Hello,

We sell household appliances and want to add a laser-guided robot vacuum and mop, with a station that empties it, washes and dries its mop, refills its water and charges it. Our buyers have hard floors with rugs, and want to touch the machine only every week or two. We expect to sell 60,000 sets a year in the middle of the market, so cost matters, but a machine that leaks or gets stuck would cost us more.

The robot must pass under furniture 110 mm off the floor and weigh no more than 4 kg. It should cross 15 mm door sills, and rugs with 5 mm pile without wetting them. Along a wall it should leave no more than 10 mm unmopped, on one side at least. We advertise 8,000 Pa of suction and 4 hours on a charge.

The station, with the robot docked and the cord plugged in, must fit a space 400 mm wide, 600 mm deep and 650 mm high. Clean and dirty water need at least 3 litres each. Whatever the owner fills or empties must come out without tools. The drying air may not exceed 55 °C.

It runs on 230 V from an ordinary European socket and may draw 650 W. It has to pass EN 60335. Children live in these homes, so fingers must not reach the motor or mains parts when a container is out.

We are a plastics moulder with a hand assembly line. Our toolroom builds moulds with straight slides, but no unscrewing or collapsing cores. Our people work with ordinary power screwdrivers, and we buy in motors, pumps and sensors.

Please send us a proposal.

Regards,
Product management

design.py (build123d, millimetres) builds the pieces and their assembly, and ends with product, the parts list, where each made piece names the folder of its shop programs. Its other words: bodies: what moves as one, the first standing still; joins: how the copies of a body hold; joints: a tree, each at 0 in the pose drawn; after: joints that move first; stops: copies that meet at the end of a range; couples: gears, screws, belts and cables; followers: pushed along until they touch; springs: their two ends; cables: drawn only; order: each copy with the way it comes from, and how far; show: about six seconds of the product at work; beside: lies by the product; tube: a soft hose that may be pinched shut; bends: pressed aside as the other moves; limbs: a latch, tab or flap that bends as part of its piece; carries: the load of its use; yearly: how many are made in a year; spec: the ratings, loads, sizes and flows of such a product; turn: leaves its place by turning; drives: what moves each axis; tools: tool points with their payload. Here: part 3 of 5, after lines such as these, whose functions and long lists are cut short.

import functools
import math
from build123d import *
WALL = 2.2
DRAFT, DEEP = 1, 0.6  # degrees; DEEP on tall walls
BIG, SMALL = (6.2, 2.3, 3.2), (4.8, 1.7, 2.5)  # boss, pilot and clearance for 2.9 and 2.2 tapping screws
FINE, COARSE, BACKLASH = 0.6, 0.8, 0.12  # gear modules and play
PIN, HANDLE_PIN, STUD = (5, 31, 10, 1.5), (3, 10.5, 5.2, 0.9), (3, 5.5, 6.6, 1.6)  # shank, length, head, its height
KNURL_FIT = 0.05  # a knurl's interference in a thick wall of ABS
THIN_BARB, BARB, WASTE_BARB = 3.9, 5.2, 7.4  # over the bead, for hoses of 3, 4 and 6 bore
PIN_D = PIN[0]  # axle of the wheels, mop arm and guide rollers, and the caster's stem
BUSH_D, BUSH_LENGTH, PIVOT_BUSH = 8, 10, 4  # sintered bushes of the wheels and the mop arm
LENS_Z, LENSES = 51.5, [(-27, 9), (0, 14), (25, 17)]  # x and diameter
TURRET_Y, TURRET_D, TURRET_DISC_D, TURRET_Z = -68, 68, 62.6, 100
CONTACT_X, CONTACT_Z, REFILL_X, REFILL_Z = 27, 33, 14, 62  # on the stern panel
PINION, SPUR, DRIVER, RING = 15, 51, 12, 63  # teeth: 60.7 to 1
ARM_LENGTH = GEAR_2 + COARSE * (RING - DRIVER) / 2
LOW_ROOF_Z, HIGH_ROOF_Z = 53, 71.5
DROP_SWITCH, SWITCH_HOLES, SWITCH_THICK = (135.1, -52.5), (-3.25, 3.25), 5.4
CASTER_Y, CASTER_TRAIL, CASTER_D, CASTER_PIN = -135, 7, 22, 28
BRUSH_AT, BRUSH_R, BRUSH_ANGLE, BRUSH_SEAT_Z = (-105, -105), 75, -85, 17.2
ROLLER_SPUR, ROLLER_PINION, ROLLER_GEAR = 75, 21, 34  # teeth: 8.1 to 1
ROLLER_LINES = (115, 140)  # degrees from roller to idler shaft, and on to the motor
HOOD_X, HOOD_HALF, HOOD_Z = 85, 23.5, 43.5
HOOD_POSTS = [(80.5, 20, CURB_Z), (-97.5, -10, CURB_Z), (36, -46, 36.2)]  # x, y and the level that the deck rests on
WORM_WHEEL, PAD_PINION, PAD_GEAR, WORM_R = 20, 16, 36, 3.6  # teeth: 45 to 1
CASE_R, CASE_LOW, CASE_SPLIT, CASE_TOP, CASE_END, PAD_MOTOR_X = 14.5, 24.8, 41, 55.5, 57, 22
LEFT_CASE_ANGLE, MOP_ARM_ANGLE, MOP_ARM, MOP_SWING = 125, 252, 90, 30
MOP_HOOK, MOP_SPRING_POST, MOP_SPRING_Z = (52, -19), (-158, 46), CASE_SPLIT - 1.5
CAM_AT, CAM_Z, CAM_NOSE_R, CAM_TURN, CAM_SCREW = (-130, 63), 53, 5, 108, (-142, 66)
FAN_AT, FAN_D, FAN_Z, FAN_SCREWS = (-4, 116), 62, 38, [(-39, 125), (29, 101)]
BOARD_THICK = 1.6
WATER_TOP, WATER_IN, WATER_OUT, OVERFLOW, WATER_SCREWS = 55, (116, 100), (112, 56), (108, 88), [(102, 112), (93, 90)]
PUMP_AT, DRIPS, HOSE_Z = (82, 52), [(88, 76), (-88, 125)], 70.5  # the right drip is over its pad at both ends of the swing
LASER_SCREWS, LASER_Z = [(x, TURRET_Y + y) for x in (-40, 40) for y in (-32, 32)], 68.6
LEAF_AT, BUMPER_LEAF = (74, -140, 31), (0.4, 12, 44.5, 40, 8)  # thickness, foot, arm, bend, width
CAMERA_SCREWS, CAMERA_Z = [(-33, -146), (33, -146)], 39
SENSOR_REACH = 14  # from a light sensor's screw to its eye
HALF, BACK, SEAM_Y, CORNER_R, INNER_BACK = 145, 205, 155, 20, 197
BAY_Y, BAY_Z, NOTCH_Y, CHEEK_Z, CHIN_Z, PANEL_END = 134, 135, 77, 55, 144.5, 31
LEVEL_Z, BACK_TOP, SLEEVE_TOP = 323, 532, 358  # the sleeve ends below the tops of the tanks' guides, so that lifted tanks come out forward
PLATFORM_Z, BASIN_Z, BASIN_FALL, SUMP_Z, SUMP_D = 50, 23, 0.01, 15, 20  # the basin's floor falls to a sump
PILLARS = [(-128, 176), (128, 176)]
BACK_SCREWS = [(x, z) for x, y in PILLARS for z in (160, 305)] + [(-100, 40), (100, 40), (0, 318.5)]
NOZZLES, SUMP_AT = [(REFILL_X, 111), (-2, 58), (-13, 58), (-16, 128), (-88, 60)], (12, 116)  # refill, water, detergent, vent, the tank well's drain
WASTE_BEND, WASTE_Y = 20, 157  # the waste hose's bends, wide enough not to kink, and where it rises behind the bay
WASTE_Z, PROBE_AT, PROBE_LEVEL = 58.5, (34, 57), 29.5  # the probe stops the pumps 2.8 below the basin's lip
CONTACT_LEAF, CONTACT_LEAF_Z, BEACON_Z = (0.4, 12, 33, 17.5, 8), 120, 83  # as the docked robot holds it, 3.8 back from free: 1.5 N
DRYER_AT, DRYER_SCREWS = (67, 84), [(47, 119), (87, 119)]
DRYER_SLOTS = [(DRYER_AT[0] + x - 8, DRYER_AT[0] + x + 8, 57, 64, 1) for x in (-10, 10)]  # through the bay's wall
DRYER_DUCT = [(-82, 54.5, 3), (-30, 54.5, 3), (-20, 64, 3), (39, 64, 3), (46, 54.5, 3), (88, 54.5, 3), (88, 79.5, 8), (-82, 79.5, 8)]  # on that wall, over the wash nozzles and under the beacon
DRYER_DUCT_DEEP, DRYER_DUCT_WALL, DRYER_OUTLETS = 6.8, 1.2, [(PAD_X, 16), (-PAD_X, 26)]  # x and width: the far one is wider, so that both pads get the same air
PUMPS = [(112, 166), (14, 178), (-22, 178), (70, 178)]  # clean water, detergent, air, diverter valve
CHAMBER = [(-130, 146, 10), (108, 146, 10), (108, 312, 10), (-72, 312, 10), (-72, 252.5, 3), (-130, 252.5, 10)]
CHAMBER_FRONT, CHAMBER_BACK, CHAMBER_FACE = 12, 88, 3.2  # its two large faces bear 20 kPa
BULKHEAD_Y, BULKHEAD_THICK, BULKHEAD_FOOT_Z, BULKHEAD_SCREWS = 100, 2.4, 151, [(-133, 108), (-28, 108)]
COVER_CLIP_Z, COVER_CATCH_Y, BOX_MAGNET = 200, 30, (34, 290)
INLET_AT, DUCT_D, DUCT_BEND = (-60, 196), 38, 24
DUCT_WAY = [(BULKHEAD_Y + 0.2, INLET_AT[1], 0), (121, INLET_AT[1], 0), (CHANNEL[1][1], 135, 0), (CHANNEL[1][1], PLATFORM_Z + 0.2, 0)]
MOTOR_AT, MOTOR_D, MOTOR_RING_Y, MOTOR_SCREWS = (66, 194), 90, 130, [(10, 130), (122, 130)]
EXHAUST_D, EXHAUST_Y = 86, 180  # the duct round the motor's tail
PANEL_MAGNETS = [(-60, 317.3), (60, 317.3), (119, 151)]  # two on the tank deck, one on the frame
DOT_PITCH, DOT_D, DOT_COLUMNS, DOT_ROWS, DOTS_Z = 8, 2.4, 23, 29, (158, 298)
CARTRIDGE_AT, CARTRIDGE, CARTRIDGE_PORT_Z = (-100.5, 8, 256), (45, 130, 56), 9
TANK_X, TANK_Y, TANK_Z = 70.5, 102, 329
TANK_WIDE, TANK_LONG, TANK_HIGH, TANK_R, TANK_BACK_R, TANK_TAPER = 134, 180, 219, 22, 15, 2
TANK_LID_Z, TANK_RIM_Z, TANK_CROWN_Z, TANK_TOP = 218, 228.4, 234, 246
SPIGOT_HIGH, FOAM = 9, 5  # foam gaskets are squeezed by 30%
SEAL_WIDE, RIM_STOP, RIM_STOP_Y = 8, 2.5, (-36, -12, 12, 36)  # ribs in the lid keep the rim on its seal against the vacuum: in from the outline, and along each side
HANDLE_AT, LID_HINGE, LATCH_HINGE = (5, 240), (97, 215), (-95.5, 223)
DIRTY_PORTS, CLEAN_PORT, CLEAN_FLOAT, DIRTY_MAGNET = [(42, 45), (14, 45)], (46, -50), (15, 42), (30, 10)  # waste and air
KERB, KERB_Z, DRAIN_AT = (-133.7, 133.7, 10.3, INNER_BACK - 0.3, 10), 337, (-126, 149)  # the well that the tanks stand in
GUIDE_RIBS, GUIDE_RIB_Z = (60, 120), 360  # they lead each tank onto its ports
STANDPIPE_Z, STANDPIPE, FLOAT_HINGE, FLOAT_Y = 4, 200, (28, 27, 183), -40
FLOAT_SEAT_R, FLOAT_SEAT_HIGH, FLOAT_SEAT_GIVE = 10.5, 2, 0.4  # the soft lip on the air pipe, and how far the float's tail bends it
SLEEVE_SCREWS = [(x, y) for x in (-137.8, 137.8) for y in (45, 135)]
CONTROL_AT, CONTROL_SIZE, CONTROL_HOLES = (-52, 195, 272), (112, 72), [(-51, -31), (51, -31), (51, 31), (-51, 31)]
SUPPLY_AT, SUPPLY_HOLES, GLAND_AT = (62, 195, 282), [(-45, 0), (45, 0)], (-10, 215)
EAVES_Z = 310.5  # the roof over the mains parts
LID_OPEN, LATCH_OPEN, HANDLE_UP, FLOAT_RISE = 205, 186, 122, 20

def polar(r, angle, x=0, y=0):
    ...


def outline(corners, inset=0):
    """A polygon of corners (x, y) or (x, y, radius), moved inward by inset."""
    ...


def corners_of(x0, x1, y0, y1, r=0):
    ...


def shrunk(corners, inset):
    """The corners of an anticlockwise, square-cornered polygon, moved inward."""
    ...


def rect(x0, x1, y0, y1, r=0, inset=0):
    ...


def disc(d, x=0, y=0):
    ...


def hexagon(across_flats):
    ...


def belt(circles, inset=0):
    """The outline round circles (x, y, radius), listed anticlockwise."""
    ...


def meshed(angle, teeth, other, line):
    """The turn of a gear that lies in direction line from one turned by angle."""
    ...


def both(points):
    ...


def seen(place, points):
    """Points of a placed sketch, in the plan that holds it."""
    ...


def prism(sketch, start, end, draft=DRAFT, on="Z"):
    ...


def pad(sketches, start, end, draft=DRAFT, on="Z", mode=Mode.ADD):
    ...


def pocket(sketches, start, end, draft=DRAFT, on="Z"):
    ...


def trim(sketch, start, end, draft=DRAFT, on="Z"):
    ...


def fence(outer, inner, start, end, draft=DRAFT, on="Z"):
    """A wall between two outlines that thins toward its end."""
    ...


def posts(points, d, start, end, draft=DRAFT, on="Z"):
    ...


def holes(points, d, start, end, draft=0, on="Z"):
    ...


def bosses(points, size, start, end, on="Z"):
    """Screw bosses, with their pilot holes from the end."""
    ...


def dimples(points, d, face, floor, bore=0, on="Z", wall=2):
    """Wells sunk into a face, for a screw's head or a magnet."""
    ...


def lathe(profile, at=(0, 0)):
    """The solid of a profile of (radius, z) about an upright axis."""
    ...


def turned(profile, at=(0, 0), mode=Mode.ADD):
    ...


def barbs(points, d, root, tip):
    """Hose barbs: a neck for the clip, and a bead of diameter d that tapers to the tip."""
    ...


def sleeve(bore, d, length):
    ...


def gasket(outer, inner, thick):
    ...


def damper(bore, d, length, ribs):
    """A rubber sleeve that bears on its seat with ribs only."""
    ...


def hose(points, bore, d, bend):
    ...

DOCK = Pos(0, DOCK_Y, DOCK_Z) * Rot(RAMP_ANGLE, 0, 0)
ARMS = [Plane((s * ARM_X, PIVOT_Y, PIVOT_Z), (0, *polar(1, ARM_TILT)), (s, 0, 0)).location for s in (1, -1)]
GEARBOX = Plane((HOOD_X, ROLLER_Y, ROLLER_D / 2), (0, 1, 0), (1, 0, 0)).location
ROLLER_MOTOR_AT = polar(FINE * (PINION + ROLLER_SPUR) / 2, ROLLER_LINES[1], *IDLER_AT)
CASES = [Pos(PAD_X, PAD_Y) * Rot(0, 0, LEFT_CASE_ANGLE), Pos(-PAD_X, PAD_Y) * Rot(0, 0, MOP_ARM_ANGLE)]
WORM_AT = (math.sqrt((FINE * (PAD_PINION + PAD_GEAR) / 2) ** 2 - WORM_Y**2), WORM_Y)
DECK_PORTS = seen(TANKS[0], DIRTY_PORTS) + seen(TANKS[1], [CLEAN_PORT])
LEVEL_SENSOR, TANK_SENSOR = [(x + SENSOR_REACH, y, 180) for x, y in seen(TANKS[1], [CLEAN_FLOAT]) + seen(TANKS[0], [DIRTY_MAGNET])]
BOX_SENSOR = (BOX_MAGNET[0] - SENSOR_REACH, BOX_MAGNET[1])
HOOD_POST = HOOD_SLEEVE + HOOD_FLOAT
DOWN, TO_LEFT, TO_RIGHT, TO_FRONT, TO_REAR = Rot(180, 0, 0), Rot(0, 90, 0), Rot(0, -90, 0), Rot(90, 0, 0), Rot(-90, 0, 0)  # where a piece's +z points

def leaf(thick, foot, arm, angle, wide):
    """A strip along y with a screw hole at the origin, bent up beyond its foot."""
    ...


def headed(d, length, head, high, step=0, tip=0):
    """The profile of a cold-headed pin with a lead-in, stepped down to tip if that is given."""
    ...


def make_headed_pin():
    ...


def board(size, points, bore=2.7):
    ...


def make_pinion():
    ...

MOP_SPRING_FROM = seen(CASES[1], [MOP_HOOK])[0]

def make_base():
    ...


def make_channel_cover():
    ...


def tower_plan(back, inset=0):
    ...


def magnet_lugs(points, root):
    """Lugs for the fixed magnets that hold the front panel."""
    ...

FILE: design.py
def make_dryer_duct():
    """A trough with its rim on the bay's wall at y = 0: it shares the warm air between the pads."""
    face, floor = -DRYER_DUCT_DEEP, DRYER_DUCT_WALL - DRYER_DUCT_DEEP
    (first, _, low, high, _), (_, last, *_) = DRYER_SLOTS
    with BuildPart() as part:
        pad(outline(DRYER_DUCT), 0, face, on="Y")
        pocket(outline(DRYER_DUCT, DRYER_DUCT_WALL), 0, floor, on="Y")
        pocket([rect(x - wide / 2, x + wide / 2, low, high, 1) for x, wide in DRYER_OUTLETS], floor + 1, face - 1, on="Y")
        pad([rect(x - 0.6, x + 0.6, low + 0.1, high - 0.1) for x in (first + 1.2, last - 1.2)], floor - 0.1, 1.5, DEEP, "Y")  # tongues place it in the wall's slots
    return part.part


def make_contact_leaf():
    return leaf(*CONTACT_LEAF)


def tank_guides(half, foot):
    """Ribs round the foot of each tank: 0.6 clear of it up to the kerb's level, and sloping away above."""
    shrink = (TANK_HIGH - 3.5) * math.tan(math.radians(TANK_TAPER)) - 0.6
    wide, long = TANK_WIDE / 2 - shrink, TANK_LONG / 2 - shrink
    wedge = lambda near, far, top: outline([(near - math.copysign(0.15, far - near), foot), (far, foot), (far - math.copysign(0.4, far - near), GUIDE_RIB_Z), (top, GUIDE_RIB_Z), (near, KERB_Z)])
    rib = lambda section, plan, at, on: prism(section, at - 3, at + 3, 0, on) & prism(plan, foot, GUIDE_RIB_Z, 0.55)
    inner = TANK_X - wide
    across = [wedge(s * (TANK_X + wide), s * 140.8, s * 139.4) for s in (1, -1)]
    across.append(outline([(-inner - 0.15, foot), (inner + 0.15, foot), (inner, KERB_Z), (0.8, GUIDE_RIB_Z), (-0.8, GUIDE_RIB_Z), (-inner, KERB_Z)]))
    along = [wedge(TANK_Y - long, 4.4, 5.8), wedge(TANK_Y + long, 193, 191.6)]
    return ([rib(section, rect(-150, 150, y - half, y + half), y, "Y") for section in across for y in GUIDE_RIBS]
            + [rib(section, rect(x - half, x + half, 0, 200), x, "X") for section in along for x in (-TANK_X, TANK_X)])


def make_tank_deck():
    top, before, behind = LEVEL_Z + WALL, BULKHEAD_Y - BULKHEAD_THICK - 0.2, BULKHEAD_Y + 0.2
    with BuildPart() as part:
        pad([tower_plan(SEAM_Y), rect(-141.5, 141.5, SEAM_Y - 1, INNER_BACK)], LEVEL_Z, top, 0)
        pad([rect(-134, 134, y, y + 1.8) for y in (20, before - 1.8, behind, 160)], LEVEL_Z + 1, LEVEL_Z - 8)  # the middle two hold the bulkhead
        pad([rect(x - 0.9, x + 0.9, *span) for x in (-70, 0, 70) for span in ((20.5, before - 1), (behind + 1, 161))], LEVEL_Z + 1, LEVEL_Z - 8)
        pad([rect(s * 141, s * 143.2, 60, 120) for s in (1, -1)], LEVEL_Z + 1, LEVEL_Z - 5)  # pilots between the side walls
        magnet_lugs(PANEL_MAGNETS[:2], LEVEL_Z + 1)
        # the tank well: a kerb all round, ribs under the tanks, and guides that lead them in
        fence(rect(*KERB), rect(*KERB, 2), top - 0.1, KERB_Z, DEEP)
        pad([rect(s * x - 1, s * x + 1, 40, 160) for s in (1, -1) for x in (30, 100)], top - 1, TANK_Z)
        add(tank_guides(1.1, top - 0.1))
        dimples(PILLARS, 7, top, LEVEL_Z - 3, BIG[2])
        fence(disc(10.6, *PILLARS[0]), disc(7, *PILLARS[0]), top - 0.1, TANK_Z - 0.3)
        fence(disc(10.6, *PILLARS[1]), disc(7, *PILLARS[1]), top - 0.1, TANK_Z - 0.3)
        posts(SLEEVE_SCREWS, BIG[0], LEVEL_Z + 1, LEVEL_Z - 7)
        holes(SLEEVE_SCREWS, BIG[1], top, LEVEL_Z - 7)
        x, z = BACK_SCREWS[6]
        pad(rect(x - 3.1, x + 3.1, INNER_BACK - 11, INNER_BACK), LEVEL_Z + 1, z - 3.2, DEEP)
        holes([(x, z)], BIG[1], INNER_BACK + 1, INNER_BACK - 9, on="Y")
        bosses([LEVEL_SENSOR, TANK_SENSOR], SMALL, LEVEL_Z + 0.1, LEVEL_Z - 5.5)
        # tank ports: a spigot above, a hose barb below
        posts(DECK_PORTS, 8.1, top - 1, TANK_Z + SPIGOT_HIGH)
        barbs(DECK_PORTS[:1], WASTE_BARB, LEVEL_Z + 1, LEVEL_Z - 9)
        barbs([*DECK_PORTS[1:], DRAIN_AT], BARB, LEVEL_Z + 1, LEVEL_Z - 9)
        holes(DECK_PORTS, 5.5, TANK_Z + SPIGOT_HIGH, top, DEEP)
        holes(DECK_PORTS[:1], 5.2, top, LEVEL_Z - 9, DEEP)
        holes([*DECK_PORTS[1:], DRAIN_AT], 3.1, top, LEVEL_Z - 9, DEEP)
    return part.part


def make_port_seal():
    with BuildPart() as part:
        turned([(3.85, 0), (5.1, 0), (5.2, 3), (5.75, 3.7), (5.75, 4.3), (5.2, 5.5), (4.8, 8), (3.85, 8)])  # one bead, squeezed 20%
    return part.part


def make_tank_sleeve():
    foot = LEVEL_Z + WALL
    with BuildPart() as part:
        pad(tower_plan(SEAM_Y), foot, SLEEVE_TOP, 0)
        pocket(tower_plan(SEAM_Y + 9, WALL), SLEEVE_TOP, foot + 2.4, 0.55)
        pocket([rect(*KERB, -0.3)] + [rect(-141.1, 141.1, y - 1.5, y + 1.5) for y in GUIDE_RIBS] + [rect(x - 1.5, x + 1.5, 4.1, 12) for x in (-TANK_X, TANK_X)], foot, foot + 3, 0)  # round the deck's kerb and guides
        holes(SLEEVE_SCREWS, BIG[2], foot, foot + 3)
    return part.part


def make_rear_cover():
    plan = lambda inset: outline([(-HALF, SEAM_Y - 5), (HALF, SEAM_Y - 5), (HALF - 0.6, BACK, 8), (-HALF + 0.6, BACK, 8)], inset)
    inner = BACK - 2.4
    with BuildPart() as part:
        pad(plan(0), 0, BACK_TOP, 0)
        pocket(plan(2.4), 0, BACK_TOP, 0)
        pad(rect(-143, 143, BACK_TOP - 3, BACK_TOP + 1), BACK - 1, INNER_BACK - 4, on="Y")
        trim(rect(-150, 150, 0, BACK_TOP), SEAM_Y + 0.3, BACK + 1, DEEP, "Y")
        pad([rect(-141, 141, z, z + 1.5) for z in (100, 390, 460)] + [rect(x - 0.75, x + 0.75, KERB_Z + 1, 520) for x in (-70, 0, 70)], inner + 0.5, inner - 4.5, on="Y")
        # a ledge sheds drips into the tank well, and eaves roof the control board and the supply
        pad(rect(-141.5, 141.5, KERB_Z + 0.3, KERB_Z + 2.1), inner + 0.5, INNER_BACK - 3.4, on="Y")
        eaves = [(-114, 234), (-112, 234), (-112, EAVES_Z), (113, EAVES_Z), (113, 254), (115, 254), (115, EAVES_Z + 2), (-114, EAVES_Z + 2)]
        pad(outline(eaves), inner + 0.5, 177, DEEP, "Y")
        fence(disc(EXHAUST_D + 4.2, *MOTOR_AT), disc(EXHAUST_D, *MOTOR_AT), inner + 0.5, EXHAUST_Y, DEEP, "Y")  # the motor's air leaves only through the filter
        dimples(BACK_SCREWS, 7, BACK, INNER_BACK + 2, BIG[2], "Y")
        x, y, z = CONTROL_AT
        bosses([(x + a, z + b) for a, b in CONTROL_HOLES] + [(SUPPLY_AT[0] + a, SUPPLY_AT[2] + b) for a, b in SUPPLY_HOLES], SMALL, inner + 0.1, y, "Y")
        holes([GLAND_AT], 12.2, BACK, inner, on="Y")
        x, z = MOTOR_AT
        pocket([rect(x + s * 2, x + s * round(math.sqrt(39**2 - b * b)), z + b - 1.5, z + b + 1.5, 1.4) for s in (1, -1) for b in range(-33, 34, 6)], BACK, inner, 0, "Y")  # exhaust
        pocket([rect(x + a - 16, x + a + 16, b - 1.5, b + 1.5, 1.4) for a in (-19, 19) for b in (72, 79, 86)], BACK, inner, 0, "Y")  # the dryer's air
    return part.part


EXHAUST_FILTER, EXHAUST_SEAL = (EXHAUST_D - 1, 8), (62, EXHAUST_D + 3.5, 8)  # the ring is squeezed by 27% between motor and duct


def make_exhaust_filter():
    with BuildPart() as part:
        posts([(0, 0)], EXHAUST_FILTER[0], 0, EXHAUST_FILTER[1], 0)
    return part.part


def make_exhaust_seal():
    return sleeve(*EXHAUST_SEAL)


def make_front_panel():
    low, high = CHIN_Z + 0.1, LEVEL_Z - 0.6
    plan = lambda inset: outline([(-HALF + 0.4, 0, CORNER_R), (HALF - 0.4, 0, CORNER_R), (HALF, PANEL_END + 5), (-HALF, PANEL_END + 5)], inset)
    rise = (DOTS_Z[1] - DOTS_Z[0]) / (DOT_ROWS - 1)
    dots = [(DOT_PITCH * (i + (k % 2 + 1 - DOT_COLUMNS) / 2), DOTS_Z[0] + rise * k) for k in range(DOT_ROWS) for i in range(DOT_COLUMNS - k % 2)]
    with BuildPart() as part:
        pad(plan(0), low, high, 0)
        pocket(plan(2.4), low, high, 0)
        trim(rect(-150, 150, low, high), PANEL_END, -1, DEEP, "Y")
        pocket(rect(-26, 26, high - 6, high + 6, 4), -1, 3, 0, "Y")  # finger notch
        posts(PANEL_MAGNETS, 9, 2, 5.5, on="Y")
        holes(PANEL_MAGNETS, 6.1, 5.5, 3.5, on="Y")
        pocket([hexagon(DOT_D).moved(Pos(*p)) for p in dots], 0, 0.4, 0, "Y")  # a field of dimples
    return part.part


# ======== Station: dust
AIR_PORTS = [INLET_AT, MOTOR_AT]
BOX_SIDES = [(CHAMBER[1][0], 1), (CHAMBER[0][0], -1)]  # x, and the way out
BAG_FRONT, BAG_BACK = 20.5, 73


def motor_grille(front, back):
    """Slots that a child's finger doesn't pass."""
    x, z = MOTOR_AT
    pocket([rect(x - half, x + half, z + b - 1.8, z + b + 1.8, 1.5) for b in range(-15, 16, 5) for half in [round(math.sqrt(19.5**2 - (abs(b) + 1) ** 2))]], front, back, 0, "Y")

def make_dust_chamber():
    """It plugs into the bulkhead with two spigots, and is pulled out to change the bag."""
    back, floor = CHAMBER_BACK, CHAMBER_BACK - CHAMBER_FACE
    with BuildPart() as part:
        pad(outline(CHAMBER), CHAMBER_FRONT, back, DEEP, "Y")
        pocket(outline(CHAMBER, WALL), CHAMBER_FRONT, floor, DEEP, "Y")
        posts(AIR_PORTS, 40.8, back - 1, back + 9, 5, "Y")
        holes(AIR_PORTS, 35.4, back + 9, back, DRAFT, "Y")
        # inlet ring, and the filter's seat before the motor
        fence(disc(47, *INLET_AT), disc(42.6, *INLET_AT), floor + 0.1, floor - 8, DRAFT, "Y")
        holes([INLET_AT], 35, back, floor, DRAFT, "Y")
        fence(disc(67, *MOTOR_AT), disc(62.6, *MOTOR_AT), floor + 0.1, floor - 9, DEEP, "Y")
        holes([MOTOR_AT], 35, back + 0.1, floor, DRAFT, "Y")
        spokes = lambda r0, r1: [rect(r0, r1, -0.9, 0.9).moved(Pos(*MOTOR_AT) * Rot(0, 0, 90 * k + 45)) for k in range(4)]
        pad(spokes(19, 32), floor + 0.1, floor - 3, DRAFT, "Y")  # the filter stands off the wall,
        pad(spokes(33, 50), floor + 0.1, BAG_BACK + 0.2, DRAFT, "Y")  # and the bag off the filter
        # the cover's catches, and the magnet that tells the station that the box is in
        pad([rect(x - s, x + s * 1.6, COVER_CLIP_Z - 6, COVER_CLIP_Z + 6) for x, s in BOX_SIDES], CHAMBER_FRONT, COVER_CATCH_Y, DEEP, "Y")
        posts([BOX_MAGNET], 9.4, back - 1, back + 8, on="Y")
        holes([BOX_MAGNET], 6.1, back + 8, back + 6, on="Y")
        holes([BOX_MAGNET], 4, back + 6, back, DRAFT, "Y")
    return part.part


def make_dust_bag():
    """1.6 litres, with 900 cm2 of filter. Its collar is pushed onto the inlet ring."""
    collar = CHAMBER_BACK - CHAMBER_FACE - 1
    with BuildPart() as part:
        pad(outline(CHAMBER, 4), BAG_FRONT, BAG_BACK, 0, "Y")
        posts([INLET_AT], 50, BAG_BACK - 0.5, collar, 0, "Y")
        pad(rect(-32, 32, -32, 32, 6).moved(Pos(*INLET_AT)), collar - 2, collar, 0, "Y")
        pocket(outline(CHAMBER, 5), BAG_FRONT + 1, BAG_BACK - 1, 0, "Y")
        holes([INLET_AT], 45.5, BAG_BACK - 2, collar, on="Y")
    return part.part


def make_dust_seal():
    with BuildPart() as part:
        turned([(20.7, 0), (22.15, 0), (22.15, 6), (20.7, 6), (19.2, 3.3), (19.2, 2.7)])  # 40 Shore; one bead, squeezed 18%
    return part.part


def make_bulkhead():
    """It carries the tank deck, the cartridge and the dust box's sockets, and keeps fingers from the motor and the mains."""
    back, front, foot = BULKHEAD_Y, BULKHEAD_Y - BULKHEAD_THICK, BAY_Z + 2.6
    x, y, z = CARTRIDGE_AT
    end = y + CARTRIDGE[1] + 1
    with BuildPart() as part:
        pad(outline([(-140.7, foot), (129, foot), (129, 156, 4), (140.7, 156), (140.7, LEVEL_Z), (-140.7, LEVEL_Z)]), front, back, 0, "Y")
        for at in AIR_PORTS:
            fence(disc(49, *at), disc(44.4, *at), front + 0.1, front - 8, DEEP, "Y")
        posts([INLET_AT], DUCT_D - 4.1, back - 1, back + 7, DEEP, "Y")
        holes([INLET_AT], DUCT_D - 8, front, back + 7, DEEP, "Y")
        motor_grille(front, back)
        bosses([BOX_SENSOR], SMALL, back - 0.1, back + 5.5, "Y")
        # the cartridge's pocket
        pad(cartridge_section(-1.4).moved(Pos(x, z)), back - 1, end + 4, DEEP, "Y")
        pocket(cartridge_section(0.85).moved(Pos(x, z)), front, end, DEEP, "Y")
        holes([(x, z + CARTRIDGE_PORT_Z)], 8.1, end, end + 4, DEEP, "Y")
        pocket(rect(x - 16, x + 16, z + 18, z + 50, 3), end + 4, end + 2.2, DRAFT, "Y")
        # slotted feet
        pad([rect(a - 7, a + 7, BULKHEAD_FOOT_Z, BULKHEAD_FOOT_Z + 2.4) for a, b in BULKHEAD_SCREWS], back - 1, back + 13, DEEP, "Y")
        pocket([rect(a - 1.6, a + 1.6, BULKHEAD_FOOT_Z - 2, BULKHEAD_FOOT_Z + 4) for a, b in BULKHEAD_SCREWS], back + 13, BULKHEAD_SCREWS[0][1] - 1.6, DEEP, "Y")
    return part.part


def make_chamber_cover():
    with BuildPart() as part:
        pad(outline(CHAMBER), CHAMBER_FRONT, CHAMBER_FRONT - CHAMBER_FACE, on="Y")
        fence(outline(CHAMBER, 3.95), outline(CHAMBER, 5.8), CHAMBER_FRONT - 0.1, CHAMBER_FRONT + 7, DEEP, "Y")
        pad(rect(-30, 30, 280, 282.2), CHAMBER_FRONT - 1, 3.5, on="Y")  # grip
        # a clip on each side latches it to the box
        y, catch = CHAMBER_FRONT, COVER_CATCH_Y + 0.1
        clip = [(-1, y - CHAMBER_FACE), (3.3, y - CHAMBER_FACE), (3.5, y), (3.2, catch + 7), (2, catch + 7), (0.7, catch + 1), (0.7, catch), (1.7, catch), (1.7, y), (-1, y)]
        sides = [prism(outline([(x + s * a, b) for a, b in clip]), COVER_CLIP_Z - 7, COVER_CLIP_Z + 7, 0) for x, s in BOX_SIDES]
        width = [prism(rect(-150, 150, COVER_CLIP_Z - 6, COVER_CLIP_Z + 6), y, end, DEEP, "Y") for end in (0, 50)]
        add([side & half for side in sides for half in width])
    return part.part


CHAMBER_SEAL = (shrunk(CHAMBER, 1.5), shrunk(CHAMBER, 4), FOAM)


def make_chamber_seal():
    return gasket(*CHAMBER_SEAL)


def duct_half(side):
    """Half of the curved inlet, drawn in its own plane: x is the station's y, y its z."""
    with BuildPart() as part:
        add(hose(DUCT_WAY, DUCT_D - 4, DUCT_D, DUCT_BEND))
        trim(rect(0, 300, 0, 300), 0, side * DUCT_D, 0)
    return part.part


def make_left_duct_half():
    return duct_half(-1)


def make_right_duct_half():
    return duct_half(1)


MOTOR_SEAL = (46, 66, FOAM)


def make_motor_seal():
    return sleeve(*MOTOR_SEAL)


def make_motor_ring():
    return damper(MOTOR_D - 0.4, MOTOR_D + 6.4, 18, 12)


def make_motor_strap():
    r, span = MOTOR_D / 2 + 2.8, MOTOR_SCREWS[1][0] - MOTOR_AT[0]
    with BuildPart() as part:
        pad([disc(2 * r + 5.4), rect(-span - 5, span + 5, -0.55, 2.35)], -7, 7, 0.55, "Y")
        holes([(0, 0)], 2 * r, -7, 7, -0.55, "Y")
        trim(rect(-span - 6, span + 6, -0.55, r + 4), -7, 7, 0.55, "Y")
        pocket([rect(x - 1.65, x + 1.65, -2, 4) for x in (-span, span)], 7, -1.65, 0.55, "Y")  # screw slots
    return part.part


def make_pump_sleeve():
    return damper(26.4, 30.2, 13, 8)


# ======== Station: detergent and tanks
def cartridge_section(inset=0):
    return rect(-CARTRIDGE[0] / 2, CARTRIDGE[0] / 2, 0, CARTRIDGE[2], 6, inset)


def make_cartridge():
    long = CARTRIDGE[1]
    with BuildPart() as part:
        pad(cartridge_section(0.3), 12, long, DEEP, "Y")
        pocket(cartridge_section(2), 12, long - 1.8, DEEP, "Y")
        holes([(0, CARTRIDGE_PORT_Z)], 7, long, long - 2, on="Y")
        holes([(0, 35)], 13.8, CARTRIDGE[2] + 1, CARTRIDGE[2] - 4)
    return part.part


def make_cartridge_front():
    with BuildPart() as part:
        pad(cartridge_section(), 12, 0, DRAFT, "Y")
        fillet(part.faces().sort_by(Axis.Y)[0].edges(), 2.5)
        pocket(cartridge_section(2), 12, 2, DRAFT, "Y")
    return part.part


def make_filler_cap():
    with BuildPart() as part:
        turned([(0, 1.5), (9, 1.5, 0.6), (9, 0), (7.05, 0), (7.05, -4), (5, -4), (4.9, -0.5), (0, -0.5)])
        holes([(0, 0)], 1.3, -1, 2)  # vent
    return part.part


TANK_PLAN = [(i * TANK_WIDE / 2, k * TANK_LONG / 2, r) for i, k, r in ((-1, -1, TANK_R), (1, -1, TANK_R), (1, 1, TANK_BACK_R), (-1, 1, TANK_BACK_R))]
RIM_STOPS = [[Pos(0, -TANK_LONG / 2) * Rot(0, 0, 90)], [Pos(TANK_WIDE / 2, y) * Rot(0, 0, 180) for y in RIM_STOP_Y], [], [Pos(-TANK_WIDE / 2, -y) for y in RIM_STOP_Y]]  # side by side; x points inward
SEAL_NOTCH = [(SEAL_WIDE, 1.7), (RIM_STOP, 1.7), (RIM_STOP, -1.7), (SEAL_WIDE, -1.7)]
SEAL_WINDOW = [p for corner, stops in zip(shrunk(TANK_PLAN, SEAL_WIDE), RIM_STOPS) for p in [corner, *[(round(x, 2), round(y, 2), 0.6) for stop in stops for x, y in seen(stop, SEAL_NOTCH)]]]
LID_SEAL = (shrunk(TANK_PLAN, 0), SEAL_WINDOW, FOAM)


def tank_plan(inset=0):
    return outline(TANK_PLAN, inset)


def tank(ports):
    front, (hinge_y, hinge_z) = -TANK_LONG / 2, LID_HINGE
    pad(tank_plan(), TANK_HIGH - 3.5, 0, TANK_TAPER)
    fillet(faces().sort_by(Axis.Z)[0].edges(), 4)
    pad(tank_plan(-0.1), TANK_HIGH - 3.5, TANK_RIM_Z, 1.5)  # rim
    pad(tank_plan(-2.2), TANK_HIGH - 3.5, TANK_HIGH - 6)  # flange
    # the latch's catch, in its finger frame
    frame = prism(rect(-25, 25, 162, 230, 9), front + 3.5, front - 0.6, 0, "Y") - prism(rect(-25, 25, 162, 230, 9, 1.6), front + 4, front - 1, 0, "Y")
    add(frame & prism(rect(-30, 30, -100, 0), 0, TANK_HIGH - 5, 0))
    pad(outline([(front + 2, 204), (front - 7.8, 204), (front - 9.7, 206), (front - 9.7, 207.5), (front + 2, 207.5)]), -9, 9, 0, "X")  # its ramp draws the lid down
    pad(rect(front + 2, LATCH_HINGE[0] - 0.1, 204, 207.5), -14, 14, 0, "X")  # the latch shuts against it, past centre
    for s in (1, -1):
        pad(belt([(hinge_y, hinge_z, 3), (-front + 0.6, hinge_z - 1.4, 1), (-front + 0.2, hinge_z - 6, 2)]), s * 20.3, s * 26.3, 0, "X")
    add(fillet_floor(prism(tank_plan(1.9), TANK_HIGH, 2.2, TANK_TAPER)), mode=Mode.SUBTRACT)
    pocket(tank_plan(1.9), TANK_HIGH, TANK_RIM_Z, -0.55)
    holes([LID_HINGE], 2.65, -27, 27, on="X")  # the pin turns in these lugs
    posts(ports, 14.1, 1, 14, DEEP)
    holes(ports, 11.1, 0, 14, DEEP)
    holes(ports, 12.8, 0, 1.5, 30)  # lead-in


def fillet_floor(room):
    return room.fillet(2, room.faces().sort_by(Axis.Z)[0].edges())


def make_dirty_tank():
    with BuildPart() as part:
        tank(DIRTY_PORTS)
        posts([DIRTY_MAGNET], 10, 1, 4)
        holes([DIRTY_MAGNET], 6.1, 0, 2)  # tells the station that the tank is in
    return part.part


def make_clean_tank():
    with BuildPart() as part:
        tank([CLEAN_PORT])
        posts([CLEAN_FLOAT], 3.9, 1, 10, 0)
        pocket(rect(-1.5, 1.5, TANK_LONG / 2 - 4, TANK_LONG / 2 + 2), TANK_RIM_Z, TANK_RIM_Z - 3)  # vent, under the seal
    return part.part


def make_tank_lid():
    w, l, (pivot, _) = TANK_WIDE / 2, TANK_LONG / 2, HANDLE_AT
    crown = [(-w, -l, TANK_R), (w, -l, TANK_R), (w, pivot - 12), (w - 4, pivot - 8), (w - 4, l - 9, TANK_BACK_R - 4), (4 - w, l - 9, TANK_BACK_R - 4), (4 - w, pivot - 8), (-w, pivot - 12)]
    with BuildPart() as part:
        pad(tank_plan(-2.4), TANK_LID_Z - 2.3, TANK_CROWN_Z)
        pad(outline(crown), TANK_CROWN_Z - 1, TANK_TOP)
        fillet(part.faces().sort_by(Axis.Z)[-1].edges(), 1.2)
        pocket(tank_plan(-0.4), TANK_LID_Z - 2.3, TANK_CROWN_Z - 2)
        pocket(outline(crown, 2.1), TANK_CROWN_Z - 3, TANK_TOP - WALL)
        # ribs reach through the seal's notches into the tank's mouth, with a lead-in
        seat_z, root, tip = TANK_CROWN_Z - 2, TANK_TOP - 1, TANK_RIM_Z - 5
        rib = outline([(1.5, root), (1.5, seat_z), (RIM_STOP, seat_z), (RIM_STOP + 0.1, tip + 2.5), (RIM_STOP + 1.5, tip), (9, tip), (9.4, root)])
        rib = prism(rib, -1, 1, 0, "Y") & prism(rect(0, 11, -0.75, 0.75), root, tip, DEEP)
        inside = prism(tank_plan(), tip, seat_z + 1, 0) + prism(outline(crown, 1), seat_z, root, 0)
        add([rib.moved(stop) & inside for stops in RIM_STOPS for stop in stops])
        pad([rect(s * (w - 12.5), s * (w - 5.5), pivot - 3.2, pivot + 3.2) for s in (1, -1)], TANK_TOP - 1, HANDLE_AT[1] - 3.2)
        for s in (1, -1):
            holes([HANDLE_AT], HANDLE_PIN[0] - KNURL_FIT, s * (w + 1), s * (w - 10.8), on="X")  # blind, so that the lid stays airtight
            pad(belt([(*LID_HINGE, 3), (l + 2.6, LID_HINGE[1] + 6, 2), (l + 1.9, TANK_LID_Z - 1.3, 0.6)]), s * 14, s * 20, 0, "X")
            pad(belt([(*LATCH_HINGE, 2.6), (-l - 1.9, TANK_LID_Z - 1.7, 0.6), (-l - 2.6, LATCH_HINGE[1] + 4, 2)]), s * 19.3, s * 22.3, 0, "X")
        holes([LID_HINGE], 2.45, -21, 21, on="X")
        holes([LATCH_HINGE], 1.91, -23, 23, on="X")
    return part.part


def make_lid_seal():
    return gasket(*LID_SEAL)


def make_tank_handle():
    w, l, (pivot, z) = TANK_WIDE / 2, TANK_LONG / 2, HANDLE_AT
    outer, inner, foot = corners_of(-w - 0.2, w + 0.2, -40, l + 2, TANK_BACK_R), corners_of(3.5 - w, w - 3.5, -35, l - 8.4, 11.4), TANK_CROWN_Z + 0.3
    with BuildPart() as part:
        fence(outline(outer), outline(inner), foot, z + 5)
        groove = prism(outline(outer, 2.5), foot, z + 2.6) - prism(outline(inner, -2.5), foot, z + 2.6, -DRAFT)
        add(groove & prism(rect(6 - w, w - 6, 0, l + 5), foot, z + 2.6), mode=Mode.SUBTRACT)  # the grip is a channel
        trim(outline([(pivot - 5, z - 5.7, 4.8), (l + 5, z - 5.7), (l + 5, z + 5), (pivot - 5, z + 5, 4.8)]), -w - 1, w + 1, 0, "X")
        holes([HANDLE_AT], 3.2, -w - 1, w + 1, on="X")
    return part.part


def make_handle_pin():
    with BuildPart() as part:
        turned(headed(*HANDLE_PIN))
    return part.part


def make_tank_latch():
    y, z = LATCH_HINGE
    with BuildPart() as part:
        pad(rect(-19, 19, 183, z + 8, 7), y - 0.2, y - 2, DRAFT, "Y")
        trim(rect(-20, 20, 170, z), y + 3, y - 3, 0, "Y")
        posts([LATCH_HINGE], 4.8, -19.1, 19.1, 0, "X")
        pocket(rect(-9.3, 9.3, 204, 209), y, y - 3, 0, "Y")
        holes([LATCH_HINGE], 2.15, -20, 20, on="X")
    return part.part


def make_standpipe():
    return sleeve(14, 16, STANDPIPE)


def make_float_seat():
    """It is pushed into the air pipe's mouth. The vacuum draws its flared lip against the float's tail."""
    r, top = FLOAT_SEAT_R, FLOAT_SEAT_HIGH
    with BuildPart() as part:
        turned([(5.6, -6), (6.8, -6), (7.25, -5), (7.25, 0), (8, 0), (r, top - 0.3), (r, top), (r - 0.3, top), (7.4, 0.7), (5.7, 0.3)])
    return part.part


def make_float_bracket():
    x, y, z = FLOAT_HINGE
    with BuildPart() as part:
        posts(DIRTY_PORTS, 20.2, z - 6, z + 4)
        pad(rect(x - 6, x + 6, DIRTY_PORTS[0][1] - 3, DIRTY_PORTS[0][1] - 0.6), z - 6, z + 4)
        pad([rect(x + s * 2.3, x + s * 4.7, y - 4, DIRTY_PORTS[0][1] - 2) for s in (1, -1)], z - 6, z + 4, DEEP)
        pad(rect(x - 3, x + 3, y - 4, y + 2), z - 6, z - 3.05, 0)  # the float rests on it
        holes(DIRTY_PORTS, 16.35, z - 6, z + 4, DEEP)
        holes([(y, z)], 1.91, x - 6, x + 6, on="X")
    return part.part


def float_room():
    x, _, z = FLOAT_HINGE
    room = prism(rect(-14, x + 9, FLOAT_Y - 17, FLOAT_Y + 17, 10.5, 1.5), z - 50, z + 6.2, DEEP)
    return room.fillet(8, room.faces().sort_by(Axis.Z)[-1].edges())


def make_float():
    """An upturned cup on an arm: when the tank is full its tail shuts the air pipe."""
    x, y, z = FLOAT_HINGE
    with BuildPart() as part:
        side = outline([(FLOAT_Y - 17, z - 24), (FLOAT_Y + 17, z - 24), (FLOAT_Y + 17, z + 8, 10), (FLOAT_Y - 17, z + 8, 10)])
        add([prism(side, x, end, DEEP, "X") for end in (-14, x + 9)])
        ends = part.faces().sort_by(Axis.X)
        fillet([e for face in (ends[0], ends[-1]) for e in face.edges().sort_by(Axis.Z)[1:]], 7)
        pad(belt([(y, z, 3), (FLOAT_Y + 10, z, 3)]), x - 1.9, x + 1.9, 0, "X")
        add(float_room(), mode=Mode.SUBTRACT)
        (a, b), mouth, half = DIRTY_PORTS[1], STANDPIPE_Z + STANDPIPE + FLOAT_SEAT_HIGH - FLOAT_SEAT_GIVE, FLOAT_SEAT_R + 2
        tail = [prism(belt([(y, z, 2.9), (b - 7, mouth + 1, 2)]), x - 1.9, x + 1.9, 0, "X"), prism(rect(b - half, b + half, mouth - 0.05, mouth + 2.2), x, a - half, 0.55, "X")]
        add([piece.rotate(Axis(FLOAT_HINGE, (1, 0, 0)), FLOAT_RISE) for piece in tail])
        holes([(y, z)], 2.2, x - 3, x + 3, on="X")
    return part.part


def make_control_board():
    return board(CONTROL_SIZE, CONTROL_HOLES)


# ======== Bought parts, to their catalogue sizes
def screw(d, length, head, high, tapping=True):
    tip = [(d / 2, 0.8 * d - length), (0.1 * d, -length)] if tapping else [(d / 2, 0.3 - length), (d / 2 - 0.3, -length)]
    with BuildPart() as part:
        turned([(0, high), (0.33 * head, high), (head / 2, 0.5 * high), (head / 2, 0), (d / 2, 0), *tip, (0, -length)])
        pocket([rect(-0.25 * head, 0.25 * head, -0.06 * head, 0.06 * head).rotate(Axis.Z, a) for a in (0, 90)], high, 0.45 * high, 0)
    return part.part


def rod(d, length, edge=0.3):
    with BuildPart() as part:
        turned([(0, 0), (d / 2 - edge, 0), (d / 2, edge), (d / 2, length - edge), (d / 2 - edge, length), (0, length)])
    return part.part


def motor_can(d, length, nose, spacing=0, encoder=False, notch=False):
    """The shaft points along +z from the face at z = 0."""
    with BuildPart() as part:
        turned([(1.03, 1.7), (nose / 2, 1.7), (nose / 2, 0), (d / 2, 0, 0.8), (d / 2, -length), (1.03, -length), (1.03, 2 - length), (d / 2 - 3.5, 2 - length), (d / 2 - 3.5, -3.5), (1.03, -3.5)])
        if spacing:
            holes(both([(spacing / 2, 0)]), 2.5, 0, -3.5)
        if notch:
            pocket(rect(-d, 2.2 - d / 2, -1.3, 1.3), -length, 3 - length, 0)
        if encoder:
            turned([(1.5, -length), (10.5, -length), (10.5, -length - 2), (1.5, -length - 2)])  # Hall sensor board
    return part.part


def motor_rotor(d, length, shaft, encoder=False):
    tail = [(1, -length - 2.4), (5, -length - 2.4), (5, -length - 4.6), (0, -length - 4.6)] if encoder else [(1, -length), (0, -length)]
    with BuildPart() as part:
        turned([(0, shaft), (0.8, shaft), (1, shaft - 0.3), (1, -3.7), (d / 2 - 4, -3.7), (d / 2 - 4, 5 - length), (2.5, 5 - length), (2.5, 2.2 - length), (1, 2.2 - length), *tail])
    return part.part


WORM_PITCH = math.pi * FINE


def make_worm():
    """One start, right hand, four turns."""
    tip, root = WORM_R + FINE, WORM_R - 1.25 * FINE
    crest, foot = 180 * 0.36 / WORM_PITCH, 180 * 1.34 / WORM_PITCH
    side = lambda s: Edge.make_spline([Vector(polar(tip + (root - tip) * k / 8, s * (crest + (foot - crest) * k / 8))) for k in range(9)])
    section = Wire([Edge.make_three_point_arc(*(polar(tip, a) for a in (-crest, 0, crest))), side(1), Edge.make_three_point_arc(*(polar(root, a) for a in (foot, 180, -foot))), side(-1)])
    with BuildPart() as part:
        turn = Solid.extrude_linear_with_rotation(Face(section), (0, 0, 0), (0, 0, WORM_PITCH / 2), 180)
        add([turn.moved(Pos(0, 0, k * WORM_PITCH / 2) * Rot(0, 0, 180 * k)) for k in range(8)])
        holes([(0, 0)], 1.98, -1, 9)
    return part.part


def make_brush_motor():
    with BuildPart() as part:
        turned([(2.03, -2.2), (3.5, -2.2), (3.5, 0), (12.5, 0), (12.5, 19), (12.2, 19), (12.2, 38, 1), (0, 38), (0, 6), (2.03, 6)])
        holes(both([(8.5, 0)]), 3, 0, 4.5)
    return part.part


def make_brush_shaft():
    with BuildPart() as part:
        posts([(0, 0)], 4, 5.9, -10.5, 0)
        pocket(rect(1.5, 3, -3, 3), -3, -11, 0)
    return part.part


def make_cam_motor():
    with BuildPart() as part:
        pad(rect(-5, 5, -6, 6), 0, -9, 0)
        add(prism(disc(12), -9, -24, 0) & prism(rect(-5, 5, -7, 7), -9, -24, 0))
        posts([(0, 0)], 4, 0, 0.7, 0)
        holes([(0, 0)], 3.06, 1, -4)
    return part.part


def make_cam_shaft():
    with BuildPart() as part:
        posts([(0, 0)], 3, -3.9, 8.8, 0)
        pocket(rect(-2, 2, 1, 2), 2, 9, 0)
    return part.part


def make_laser_base():
    feet = [(x, y - TURRET_Y) for x, y in LASER_SCREWS]
    with BuildPart() as part:
        turned([(0, 62), (35, 62, 2), (35, 76.5), (12.6, 76.5), (12.6, 68), (0, 68)])
        posts([(-40, 0)], 26, 56, 74.5, 0)  # motor and belt
        pad([belt([(x, y, 5), (x * 0.55, y * 0.55, 7)]) for x, y in feet], LASER_Z, LASER_Z + 2, 0)
        holes(feet, BIG[2], LASER_Z, LASER_Z + 2)
    return part.part


def make_laser_head():
    with BuildPart() as part:
        turned([(0, 68.1), (12.5, 68.1), (12.5, 77), (30.5, 77), (30.5, 95, 2), (0, 95)])
        holes([(-12, 85), (10, 85)], 7, 31, 22, on="Y")  # emitter and lens
    return part.part


def make_fan_housing():
    r, ears = FAN_D / 2, [(x - FAN_AT[0], y - FAN_AT[1]) for x, y in FAN_SCREWS]
    with BuildPart() as part:
        turned([(0, 0.4), (r, 0.4, 3), (r, 23, 3), (15, 23), (15, 30), (0, 30)])
        pad(rect(-r, -9, 0, 46), 7, 23, 0)
        pad([belt([(x, y, 4), (x * 0.8, y * 0.8, 4)]) for x, y in ears], 0.4, 3, 0)
        posts(ears, 7, 1, -3, 0)
        turned([(0, 0), (13, 0), (13, 2.5), (r - 1.6, 2.5), (r - 1.6, 21), (2.05, 21), (2.05, 28), (0, 28)], mode=Mode.SUBTRACT)
        pocket(rect(-r + 1.6, -10.6, 0, 47), 8.6, 21, 0)
        holes(ears, BIG[2], -3, 3)
    return part.part


def impeller(r, low, high, shaft, armature=0):
    with BuildPart() as part:
        if armature:
            posts([(0, 0)], armature, shaft - 45, shaft - 5, 0)
        turned([(0, low + 2), (2, low + 2), (6, high - 1.2), (r, high - 1.2), (r, high), (2, high), (2, shaft), (0, shaft)])
        pad([rect(-0.4, 0.4, 0, 0.55 * r).moved(Rot(0, 0, 40 * k) * Pos(0.5 * r, 0) * Rot(0, 0, -35)) for k in range(9)], low, high - 1, 0)
    return part.part


def make_emptying_motor():
    r = MOTOR_D / 2
    with BuildPart() as part:
        turned([(20, 0), (r, 0, 5), (r, 38), (33, 42), (33, 90, 4), (0, 90), (0, 86), (2.05, 86), (2.05, 82), (19.5, 82), (19.5, 40), (2.05, 40), (2.05, 30), (r - 1.5, 30), (r - 1.5, 1.5), (20, 1.5)])
        holes([polar(26, 45 * k) for k in range(8)], 9, 29, 91)
    return part.part


def make_battery():
    with BuildPart() as part:
        pad(rect(-74, 74, 0, 19.5, 9.7), -33, 33, 0, "Y")
    return part.part


def make_camera():
    with BuildPart() as part:
        pad(rect(-46, 46, -163, -151, 2), CAMERA_Z + 1, 64, 0)
        pad([rect(x - 5, x + 5, -152, y + 4, 2) for x, y in CAMERA_SCREWS], CAMERA_Z, CAMERA_Z + 2, 0)
        for x, d in LENSES:
            add(lathe([(0, 0), (d / 2 - 0.6, 0), (d / 2 - 0.6, 5), (d / 4, 6), (0, 6)]).moved(Pos(x, -162, LENS_Z) * TO_FRONT))
        holes(CAMERA_SCREWS, SMALL[2], CAMERA_Z, CAMERA_Z + 2)
    return part.part


def make_light_sensor():
    with BuildPart() as part:
        pad(rect(-3, SENSOR_REACH + 3.5, -4, 4, 1), 0, BOARD_THICK, 0)
        pad(rect(SENSOR_REACH - 3, SENSOR_REACH + 3, -3.5, 3.5), 0, -4, 0)
        holes([(0, 0)], SMALL[2], 0, BOARD_THICK)
    return part.part


def make_wall_sensor():
    """Its emitter and receiver look along +y, out through the bumper."""
    with BuildPart() as part:
        pad(rect(-3, SENSOR_REACH + 6, -4, 4, 1), 0, BOARD_THICK, 0)
        pad(rect(SENSOR_REACH - 5.5, SENSOR_REACH + 5.5, -3.5, 7), 0, -5.5, 0)
        posts([(SENSOR_REACH + d, -2.75) for d in (-2.7, 2.7)], 4, 7, 9, 0, "Y")
        holes([(0, 0)], SMALL[2], 0, BOARD_THICK)
    return part.part


def make_bumper_switch():
    """Its lever faces +x and lies against the bumper's wall; it trips after 0.8."""
    with BuildPart() as part:
        pad(rect(-3, 8.8, -6.4, 6.4, 1), 0, BOARD_THICK, 0)
        pad(rect(3.2, 8.8, -6.4, 6.4), BOARD_THICK, BOARD_THICK + SWITCH_THICK, 0)
        pocket(rect(6.3, 8.8, -6, -5.7), BOARD_THICK + 0.9, BOARD_THICK + 4.5, 0)  # the lever's tab is pressed in here
        holes([(0, 0)], SMALL[2], 0, BOARD_THICK)
    return part.part


def make_bumper_lever():
    with BuildPart() as part:
        pad(outline([(6.3, -6), (6.3, -5.7), (8.8, -5.7), (8.8, -4), (12.75, 9), (13.05, 9), (9.1, -4), (9.1, -6)]), BOARD_THICK + 0.9, BOARD_THICK + 4.5, 0)
    return part.part


def make_basin_probe():
    """Its holder passes through the bay's wall along +y, and two electrodes hang into the basin."""
    drop = PROBE_LEVEL - PROBE_AT[1]
    with BuildPart() as part:
        pad(rect(-4, 4, -4, 4, 1), -13, 0, 0, "Y")
        posts([(0, 0)], 6, 0, 6, 0, "Y")
        posts([(-2, -10.5), (2, -10.5)], 1.5, -3, drop, 0)
    return part.part


def make_drop_switch():
    with BuildPart() as part:
        pad(rect(-3.2, 2.6, -6.4, 6.4), -SWITCH_THICK / 2, SWITCH_THICK / 2, 0)
        holes([(0, y) for y in SWITCH_HOLES], 2, -3, 3)
        pocket(rect(0.1, 2.6, -6, -5.7), -1.8, 1.8, 0)  # the lever's tab is pressed in here
    return part.part


def make_drop_lever():
    with BuildPart() as part:
        pad(outline([(0.1, -6), (0.1, -5.7), (2.6, -5.7), (2.6, -4), (6.3, 12), (6.6, 12), (2.9, -4), (2.9, -6)]), -1.8, 1.8, 0)  # the dropping arm's horn rides up it
    return part.part


def make_bin_filter():
    with BuildPart() as part:
        pad(rect(-37.7, 37.7, 0, 10), 0, 42, 0)
        pocket([outline([(x - 1.6, -0.1), (x + 1.6, -0.1), (x, 8.5)]) for x in range(-32, 33, 4)], 3, 39, 0)  # pleats
    return part.part


def pump(d, high, ports, bead):
    with BuildPart() as part:
        turned([(0, 0), (d / 2, 0, 1), (d / 2, high, 1.5), (0, high)])
        barbs(ports, bead, high - 1, high + 8)
        holes(ports, bead - 2.2, high + 8, high - 4)
    return part.part


def fitting(d, long, bead, bore, probe=0):
    """A valve or coupling with a hose barb below z = 0."""
    tip = [(1.5, long), (1.5, long + probe), (0, long + probe)] if probe else [(0, long)]
    with BuildPart() as part:
        turned([(0, 0), (d / 2, 0), (d / 2, long), *tip])
        barbs([(0, 0)], bead, 0, -8)
        holes([(0, 0)], bore, -8, long + probe)
    return part.part


def make_tank_valve():
    """Its hollow stem stands on the deck's spigot, which holds it open."""
    stem = SPIGOT_HIGH - STANDPIPE_Z
    with BuildPart() as part:
        turned([(7.1, 0), (9, 0), (9, 18, 2), (2, 18), (2, stem), (3.5, stem), (3.5, 10), (7.1, 10)])
    return part.part


def make_refill_cup():
    """As the docked robot squeezes it, from a free length of 8."""
    with BuildPart() as part:
        turned([(2.55, 0), (4, 0), (4, 5.2), (3.4, 5.7), (3.6, 6.2), (1.8, 6.2), (1.2, 5.3), (2.55, 5.3)])
    return part.part


def make_level_float():
    with BuildPart() as part:
        pad(rect(-20, 20, -26, 26, 5), 0, 26, 0)
        holes([(0, 0)], 4, 0, 9)
    return part.part


def make_dryer():
    x, z = DRYER_AT
    with BuildPart() as part:
        pad(rect(x - 24, x + 24, z - 29, z + 28, 6), BAY_Y + 3.3, BAY_Y + 25, 0, "Y")
        pad([rect(a - 4, a + 4, z + 20, b + 4, 2) for a, b in DRYER_SCREWS], BAY_Y + 10, BAY_Y + 12.5, 0, "Y")
        holes(DRYER_SCREWS, BIG[2], BAY_Y + 9, BAY_Y + 13, on="Y")
        holes([(x, z + 4)], 32, BAY_Y + 25, BAY_Y + 8, on="Y")
        pocket(rect(x - 18, x + 18, 57, 75), BAY_Y + 3, BAY_Y + 18, 0, "Y")
    return part.part


def make_supply():
    with BuildPart() as part:
        pad(rect(-39, 39, -26, 26, 2), 0, 27, 0)
        pad(rect(-49, 49, -6, 6, 2), 0, 2, 0)
        holes(SUPPLY_HOLES, SMALL[2], 0, 2)
    return part.part


def make_gland():
    with BuildPart() as part:
        turned([(3.3, -8), (6, -8), (6, 0), (8, 0), (8, 17), (6, 22), (3.3, 22)])
        pad(hexagon(15), 0, 3.5, 0)
        holes([(0, 0)], 6.6, 0, 4)
    return part.part


def make_gland_nut():
    with BuildPart() as part:
        pad(hexagon(17), 0, 4, 0)
        holes([(0, 0)], 12, 0, 4)
    return part.part


def make_plug():
    with BuildPart() as part:
        turned([(0, -30), (6, -30), (9, -12), (16, -8), (18.2, -8), (18.2, 10, 1), (0, 10)])  # CEE 7/17: 36.4 across, pins 4.8 x 19 and 19 apart
        posts(both([(9.5, 0)]), 4.8, 9, 29, 0)
    return part.part


def make_led():
    with BuildPart() as part:
        turned([(0, 0), (2.9, 0), (2.9, 1), (2.5, 1), (2.5, 8.6, 2.4), (0, 8.6)])
        pad([rect(s, s * 1.5, -0.25, 0.25) for s in (1, -1)], 0, -4, 0)
    return part.part

def make_receiver():
    with BuildPart() as part:
        turned([(0, -4), (3.5, -4), (3.5, 1), (2.5, 1), (2.5, 7, 2.4), (0, 7)])
    return part.part


def arched(start, end, top, *between):
    """A hose's way up from one upright barb and down onto another."""
    return [start, (*start[:2], top), *between, (*end[:2], top), end]


SMALL_BARBS, PUMP_BARBS, VALVE_BARBS = [(6, 0), (0, 6), (-6, 0)], [(6, 0), (-6, 0)], [(8, 0), (-4, 7), (-4, -7)]
barb = lambda pump_at, offset, z=100: (pump_at[0] + offset[0], pump_at[1] + offset[1], z)
CARTRIDGE_PLACE = Pos(*CARTRIDGE_AT)
COUPLING = tuple((CARTRIDGE_PLACE * Pos(0, CARTRIDGE[1] + 6, CARTRIDGE_PORT_Z)).position)
ROBOT_HOSES = {  # silicone, 3 x 5
    "Fill hose": [(REFILL_X, 165, REFILL_Z), (REFILL_X, 149, REFILL_Z), (70, 146, HOSE_Z), (*WATER_IN, HOSE_Z), (*WATER_IN, 57.5)],
    "Feed hose": arched((*WATER_OUT, 57.5), barb(PUMP_AT, SMALL_BARBS[0], 56), HOSE_Z),
    "Left drip hose": arched(barb(PUMP_AT, SMALL_BARBS[1], 56), (*DRIPS[0], 21), HOSE_Z),
    "Right drip hose": arched(barb(PUMP_AT, SMALL_BARBS[2], 56), (*DRIPS[1], 21), HOSE_Z, (62, 80, HOSE_Z), (-27, 84, HOSE_Z), (-46, 123, HOSE_Z)),
}
STATION_HOSES = {  # silicone, 4 x 7; the waste hose 6 x 9
    "Clean water hose": [(*DECK_PORTS[2], 321), (*DECK_PORTS[2], 150), (135, 95, 150), (133, 140, 150), (133, 140, 122), barb(PUMPS[0], PUMP_BARBS[0], 122), barb(PUMPS[0], PUMP_BARBS[0])],
    "Valve hose": arched(barb(PUMPS[0], PUMP_BARBS[1]), barb(PUMPS[3], VALVE_BARBS[0]), 120),
    "Refill hose": [barb(PUMPS[3], VALVE_BARBS[2]), barb(PUMPS[3], VALVE_BARBS[2], 120), (REFILL_X, 164, NOZZLES[0][1]), (REFILL_X, 139, NOZZLES[0][1])],
    "Wash hose": [barb(PUMPS[3], VALVE_BARBS[1]), barb(PUMPS[3], VALVE_BARBS[1], 129), (40, 165, 129), (NOZZLES[1][0], 158, 129), (NOZZLES[1][0], 158, 58), (NOZZLES[1][0], 139, 58)],
    "Detergent hose": [COUPLING, (COUPLING[0], 163, COUPLING[2]), (-72, 163, COUPLING[2]), (-14, 116, COUPLING[2]), (-14, 116, 190), (-8, 160, 165), barb(PUMPS[1], PUMP_BARBS[0], 150), barb(PUMPS[1], PUMP_BARBS[0])],
    "Dosing hose": [barb(PUMPS[1], PUMP_BARBS[1]), barb(PUMPS[1], PUMP_BARBS[1], 118), (-8, 170, 118), (NOZZLES[2][0], 156, 118), (NOZZLES[2][0], 156, 58), (NOZZLES[2][0], 139, 58)],
    "Waste hose": [(*DECK_PORTS[0], 321), (*DECK_PORTS[0], 298), (25, 151, 225), (25, 151, 104), (SUMP_AT[0], WASTE_Y, 87), (SUMP_AT[0], WASTE_Y, WASTE_Z), (*SUMP_AT, WASTE_Z), (*SUMP_AT, SUMP_Z + 3)],
    "Air hose": [(*DECK_PORTS[1], 321), (*DECK_PORTS[1], 296), (-28, 168, 250), (-28, 168, 170), barb(PUMPS[2], PUMP_BARBS[1], 140), barb(PUMPS[2], PUMP_BARBS[1])],
    "Vent hose": [barb(PUMPS[2], PUMP_BARBS[0]), barb(PUMPS[2], PUMP_BARBS[0], NOZZLES[3][1]), (NOZZLES[3][0], 139, NOZZLES[3][1])],
    "Drain hose": [(*DRAIN_AT, 321), (*DRAIN_AT, 115), (NOZZLES[4][0], 160, 80), (NOZZLES[4][0], 160, NOZZLES[4][1]), (NOZZLES[4][0], 139, NOZZLES[4][1])],
}
CLIPPED = [(name, end) for name in STATION_HOSES if name != "Waste hose" for end in (0, 1)]  # hose, and which end


def clip_place(name, end):
    a, b = STATION_HOSES[name][::1 - 2 * end][:2]
    return Plane(a, z_dir=Vector(b) - Vector(a)).location * Pos(0, 0, 0.5)


# ======== Assembly
FIRST_TURN = meshed(0, PINION, SPUR, 0)
SECOND_TURN = meshed(FIRST_TURN, PINION, SPUR, 0)
WHEEL_TURN = 180 + (SECOND_TURN - 180) * DRIVER / RING
IDLER_TURN = meshed(0, ROLLER_GEAR, ROLLER_PINION, ROLLER_LINES[0])
PAD_TURN = meshed(-90, PAD_PINION, PAD_GEAR, math.degrees(math.atan2(-WORM_AT[1], -WORM_AT[0])))
SLOPE = Rot(0.55, 0, 0)  # the draft of the bay's back wall
BAY_FACE = lambda z: BAY_Y + (BAY_Z + 1 - z) * math.tan(math.radians(0.55))

if __name__ == "__main__":
    big, long_screw, small = screw(2.9, 9.5, 5.5, 2.4), screw(2.9, 13, 5.5, 2.4), screw(2.2, 6.5, 4.2, 1.8)
    m25, m3 = screw(2.5, 5, 5, 2.1, False), screw(3, 6, 5.6, 2.4, False)
    pin, bush, pinion, sensor, magnet = make_headed_pin(), sleeve(PIN_D + 0.04, BUSH_D, BUSH_LENGTH), make_pinion(), make_light_sensor(), rod(6, 2, 0.2)
    tank_lid, pump_sleeve = make_tank_lid(), make_pump_sleeve()
    arms, cases, gearbox = [DOCK * a for a in ARMS], [DOCK * c for c in CASES], DOCK * GEARBOX
    wheels = [a * Pos(ARM_LENGTH, 0) * Rot(0, 0, WHEEL_TURN) for a in arms]
    spindles = [c * Rot(0, 0, PAD_TURN) for c in cases]
    pad_motors = [c * Pos(PAD_MOTOR_X, 0, CASE_SPLIT) * TO_RIGHT for c in cases]
    switches = [DOCK * Pos(DROP_SWITCH[0], DROP_SWITCH[1], LOW_ROOF_Z + 2 + SWITCH_THICK / 2), DOCK * Pos(-DROP_SWITCH[0], DROP_SWITCH[1], LOW_ROOF_Z + 2 + SWITCH_THICK / 2) * Rot(0, 180, 0)]
    leaves = [DOCK * Plane((s * LEAF_AT[0], LEAF_AT[1] + 0.15, LEAF_AT[2]), (0, 0, s), (0, -1, 0)).location for s in (1, -1)]
    contacts = [Pos(s * CONTACT_X, BAY_FACE(CONTACT_LEAF_Z), CONTACT_LEAF_Z) * SLOPE * TO_FRONT * Rot(0, 0, 180) for s in (1, -1)]
    roller, roller_motor = gearbox * Pos(0, 0, -HOOD_X), gearbox * Pos(*ROLLER_MOTOR_AT) * Rot(0, 0, 50)
    brush, cam = DOCK * Pos(*BRUSH_AT, BRUSH_SEAT_Z), DOCK * Pos(*CAM_AT, CAM_Z)
    cam_turn = Rot(0, 0, MOP_ARM_ANGLE + 90)
    caster, laser, fan = DOCK * Pos(0, CASTER_Y), DOCK * Pos(0, TURRET_Y), DOCK * Pos(*FAN_AT, FAN_Z)
    motor = Pos(MOTOR_AT[0], BULKHEAD_Y + 3.5, MOTOR_AT[1]) * TO_REAR
    control, supply = Pos(*CONTROL_AT) * TO_FRONT, Pos(*SUPPLY_AT) * TO_FRONT
    duct = Plane((INLET_AT[0], 0, 0), (0, 1, 0), (1, 0, 0)).location
    mop_spring = DOCK * Plane((*MOP_SPRING_POST, MOP_SPRING_Z), z_dir=Vector(MOP_SPRING_FROM) - Vector(MOP_SPRING_POST)).location * Pos(0, 0, 2)
    small_hose = lambda name: DOCK * hose(ROBOT_HOSES[name], 3, 5, 7)
    big_hose = lambda name: Pos() * hose(STATION_HOSES[name], 4, 7, 9)
    hood_posts = [DOCK * Pos(x, y, z + HOOD_POST) for x, y, z in HOOD_POSTS]

    def each(places, piece, offset=Pos()):
        return [place * offset * piece for place in places]

    def at(points, z, turn=Pos(), frame=DOCK):
        return [frame * Pos(p[0], p[1], z) * Rot(0, 0, p[2] if len(p) > 2 else 0) * turn for p in points]

    def on_wall(points, y, turn):
        return [Pos(x, y, z) * turn for x, z in points]

    assembly = Compound(children=[
        # station
        Pos() * make_base(),  # Base-1
        Pos() * make_channel_cover(),  # Channel cover-1
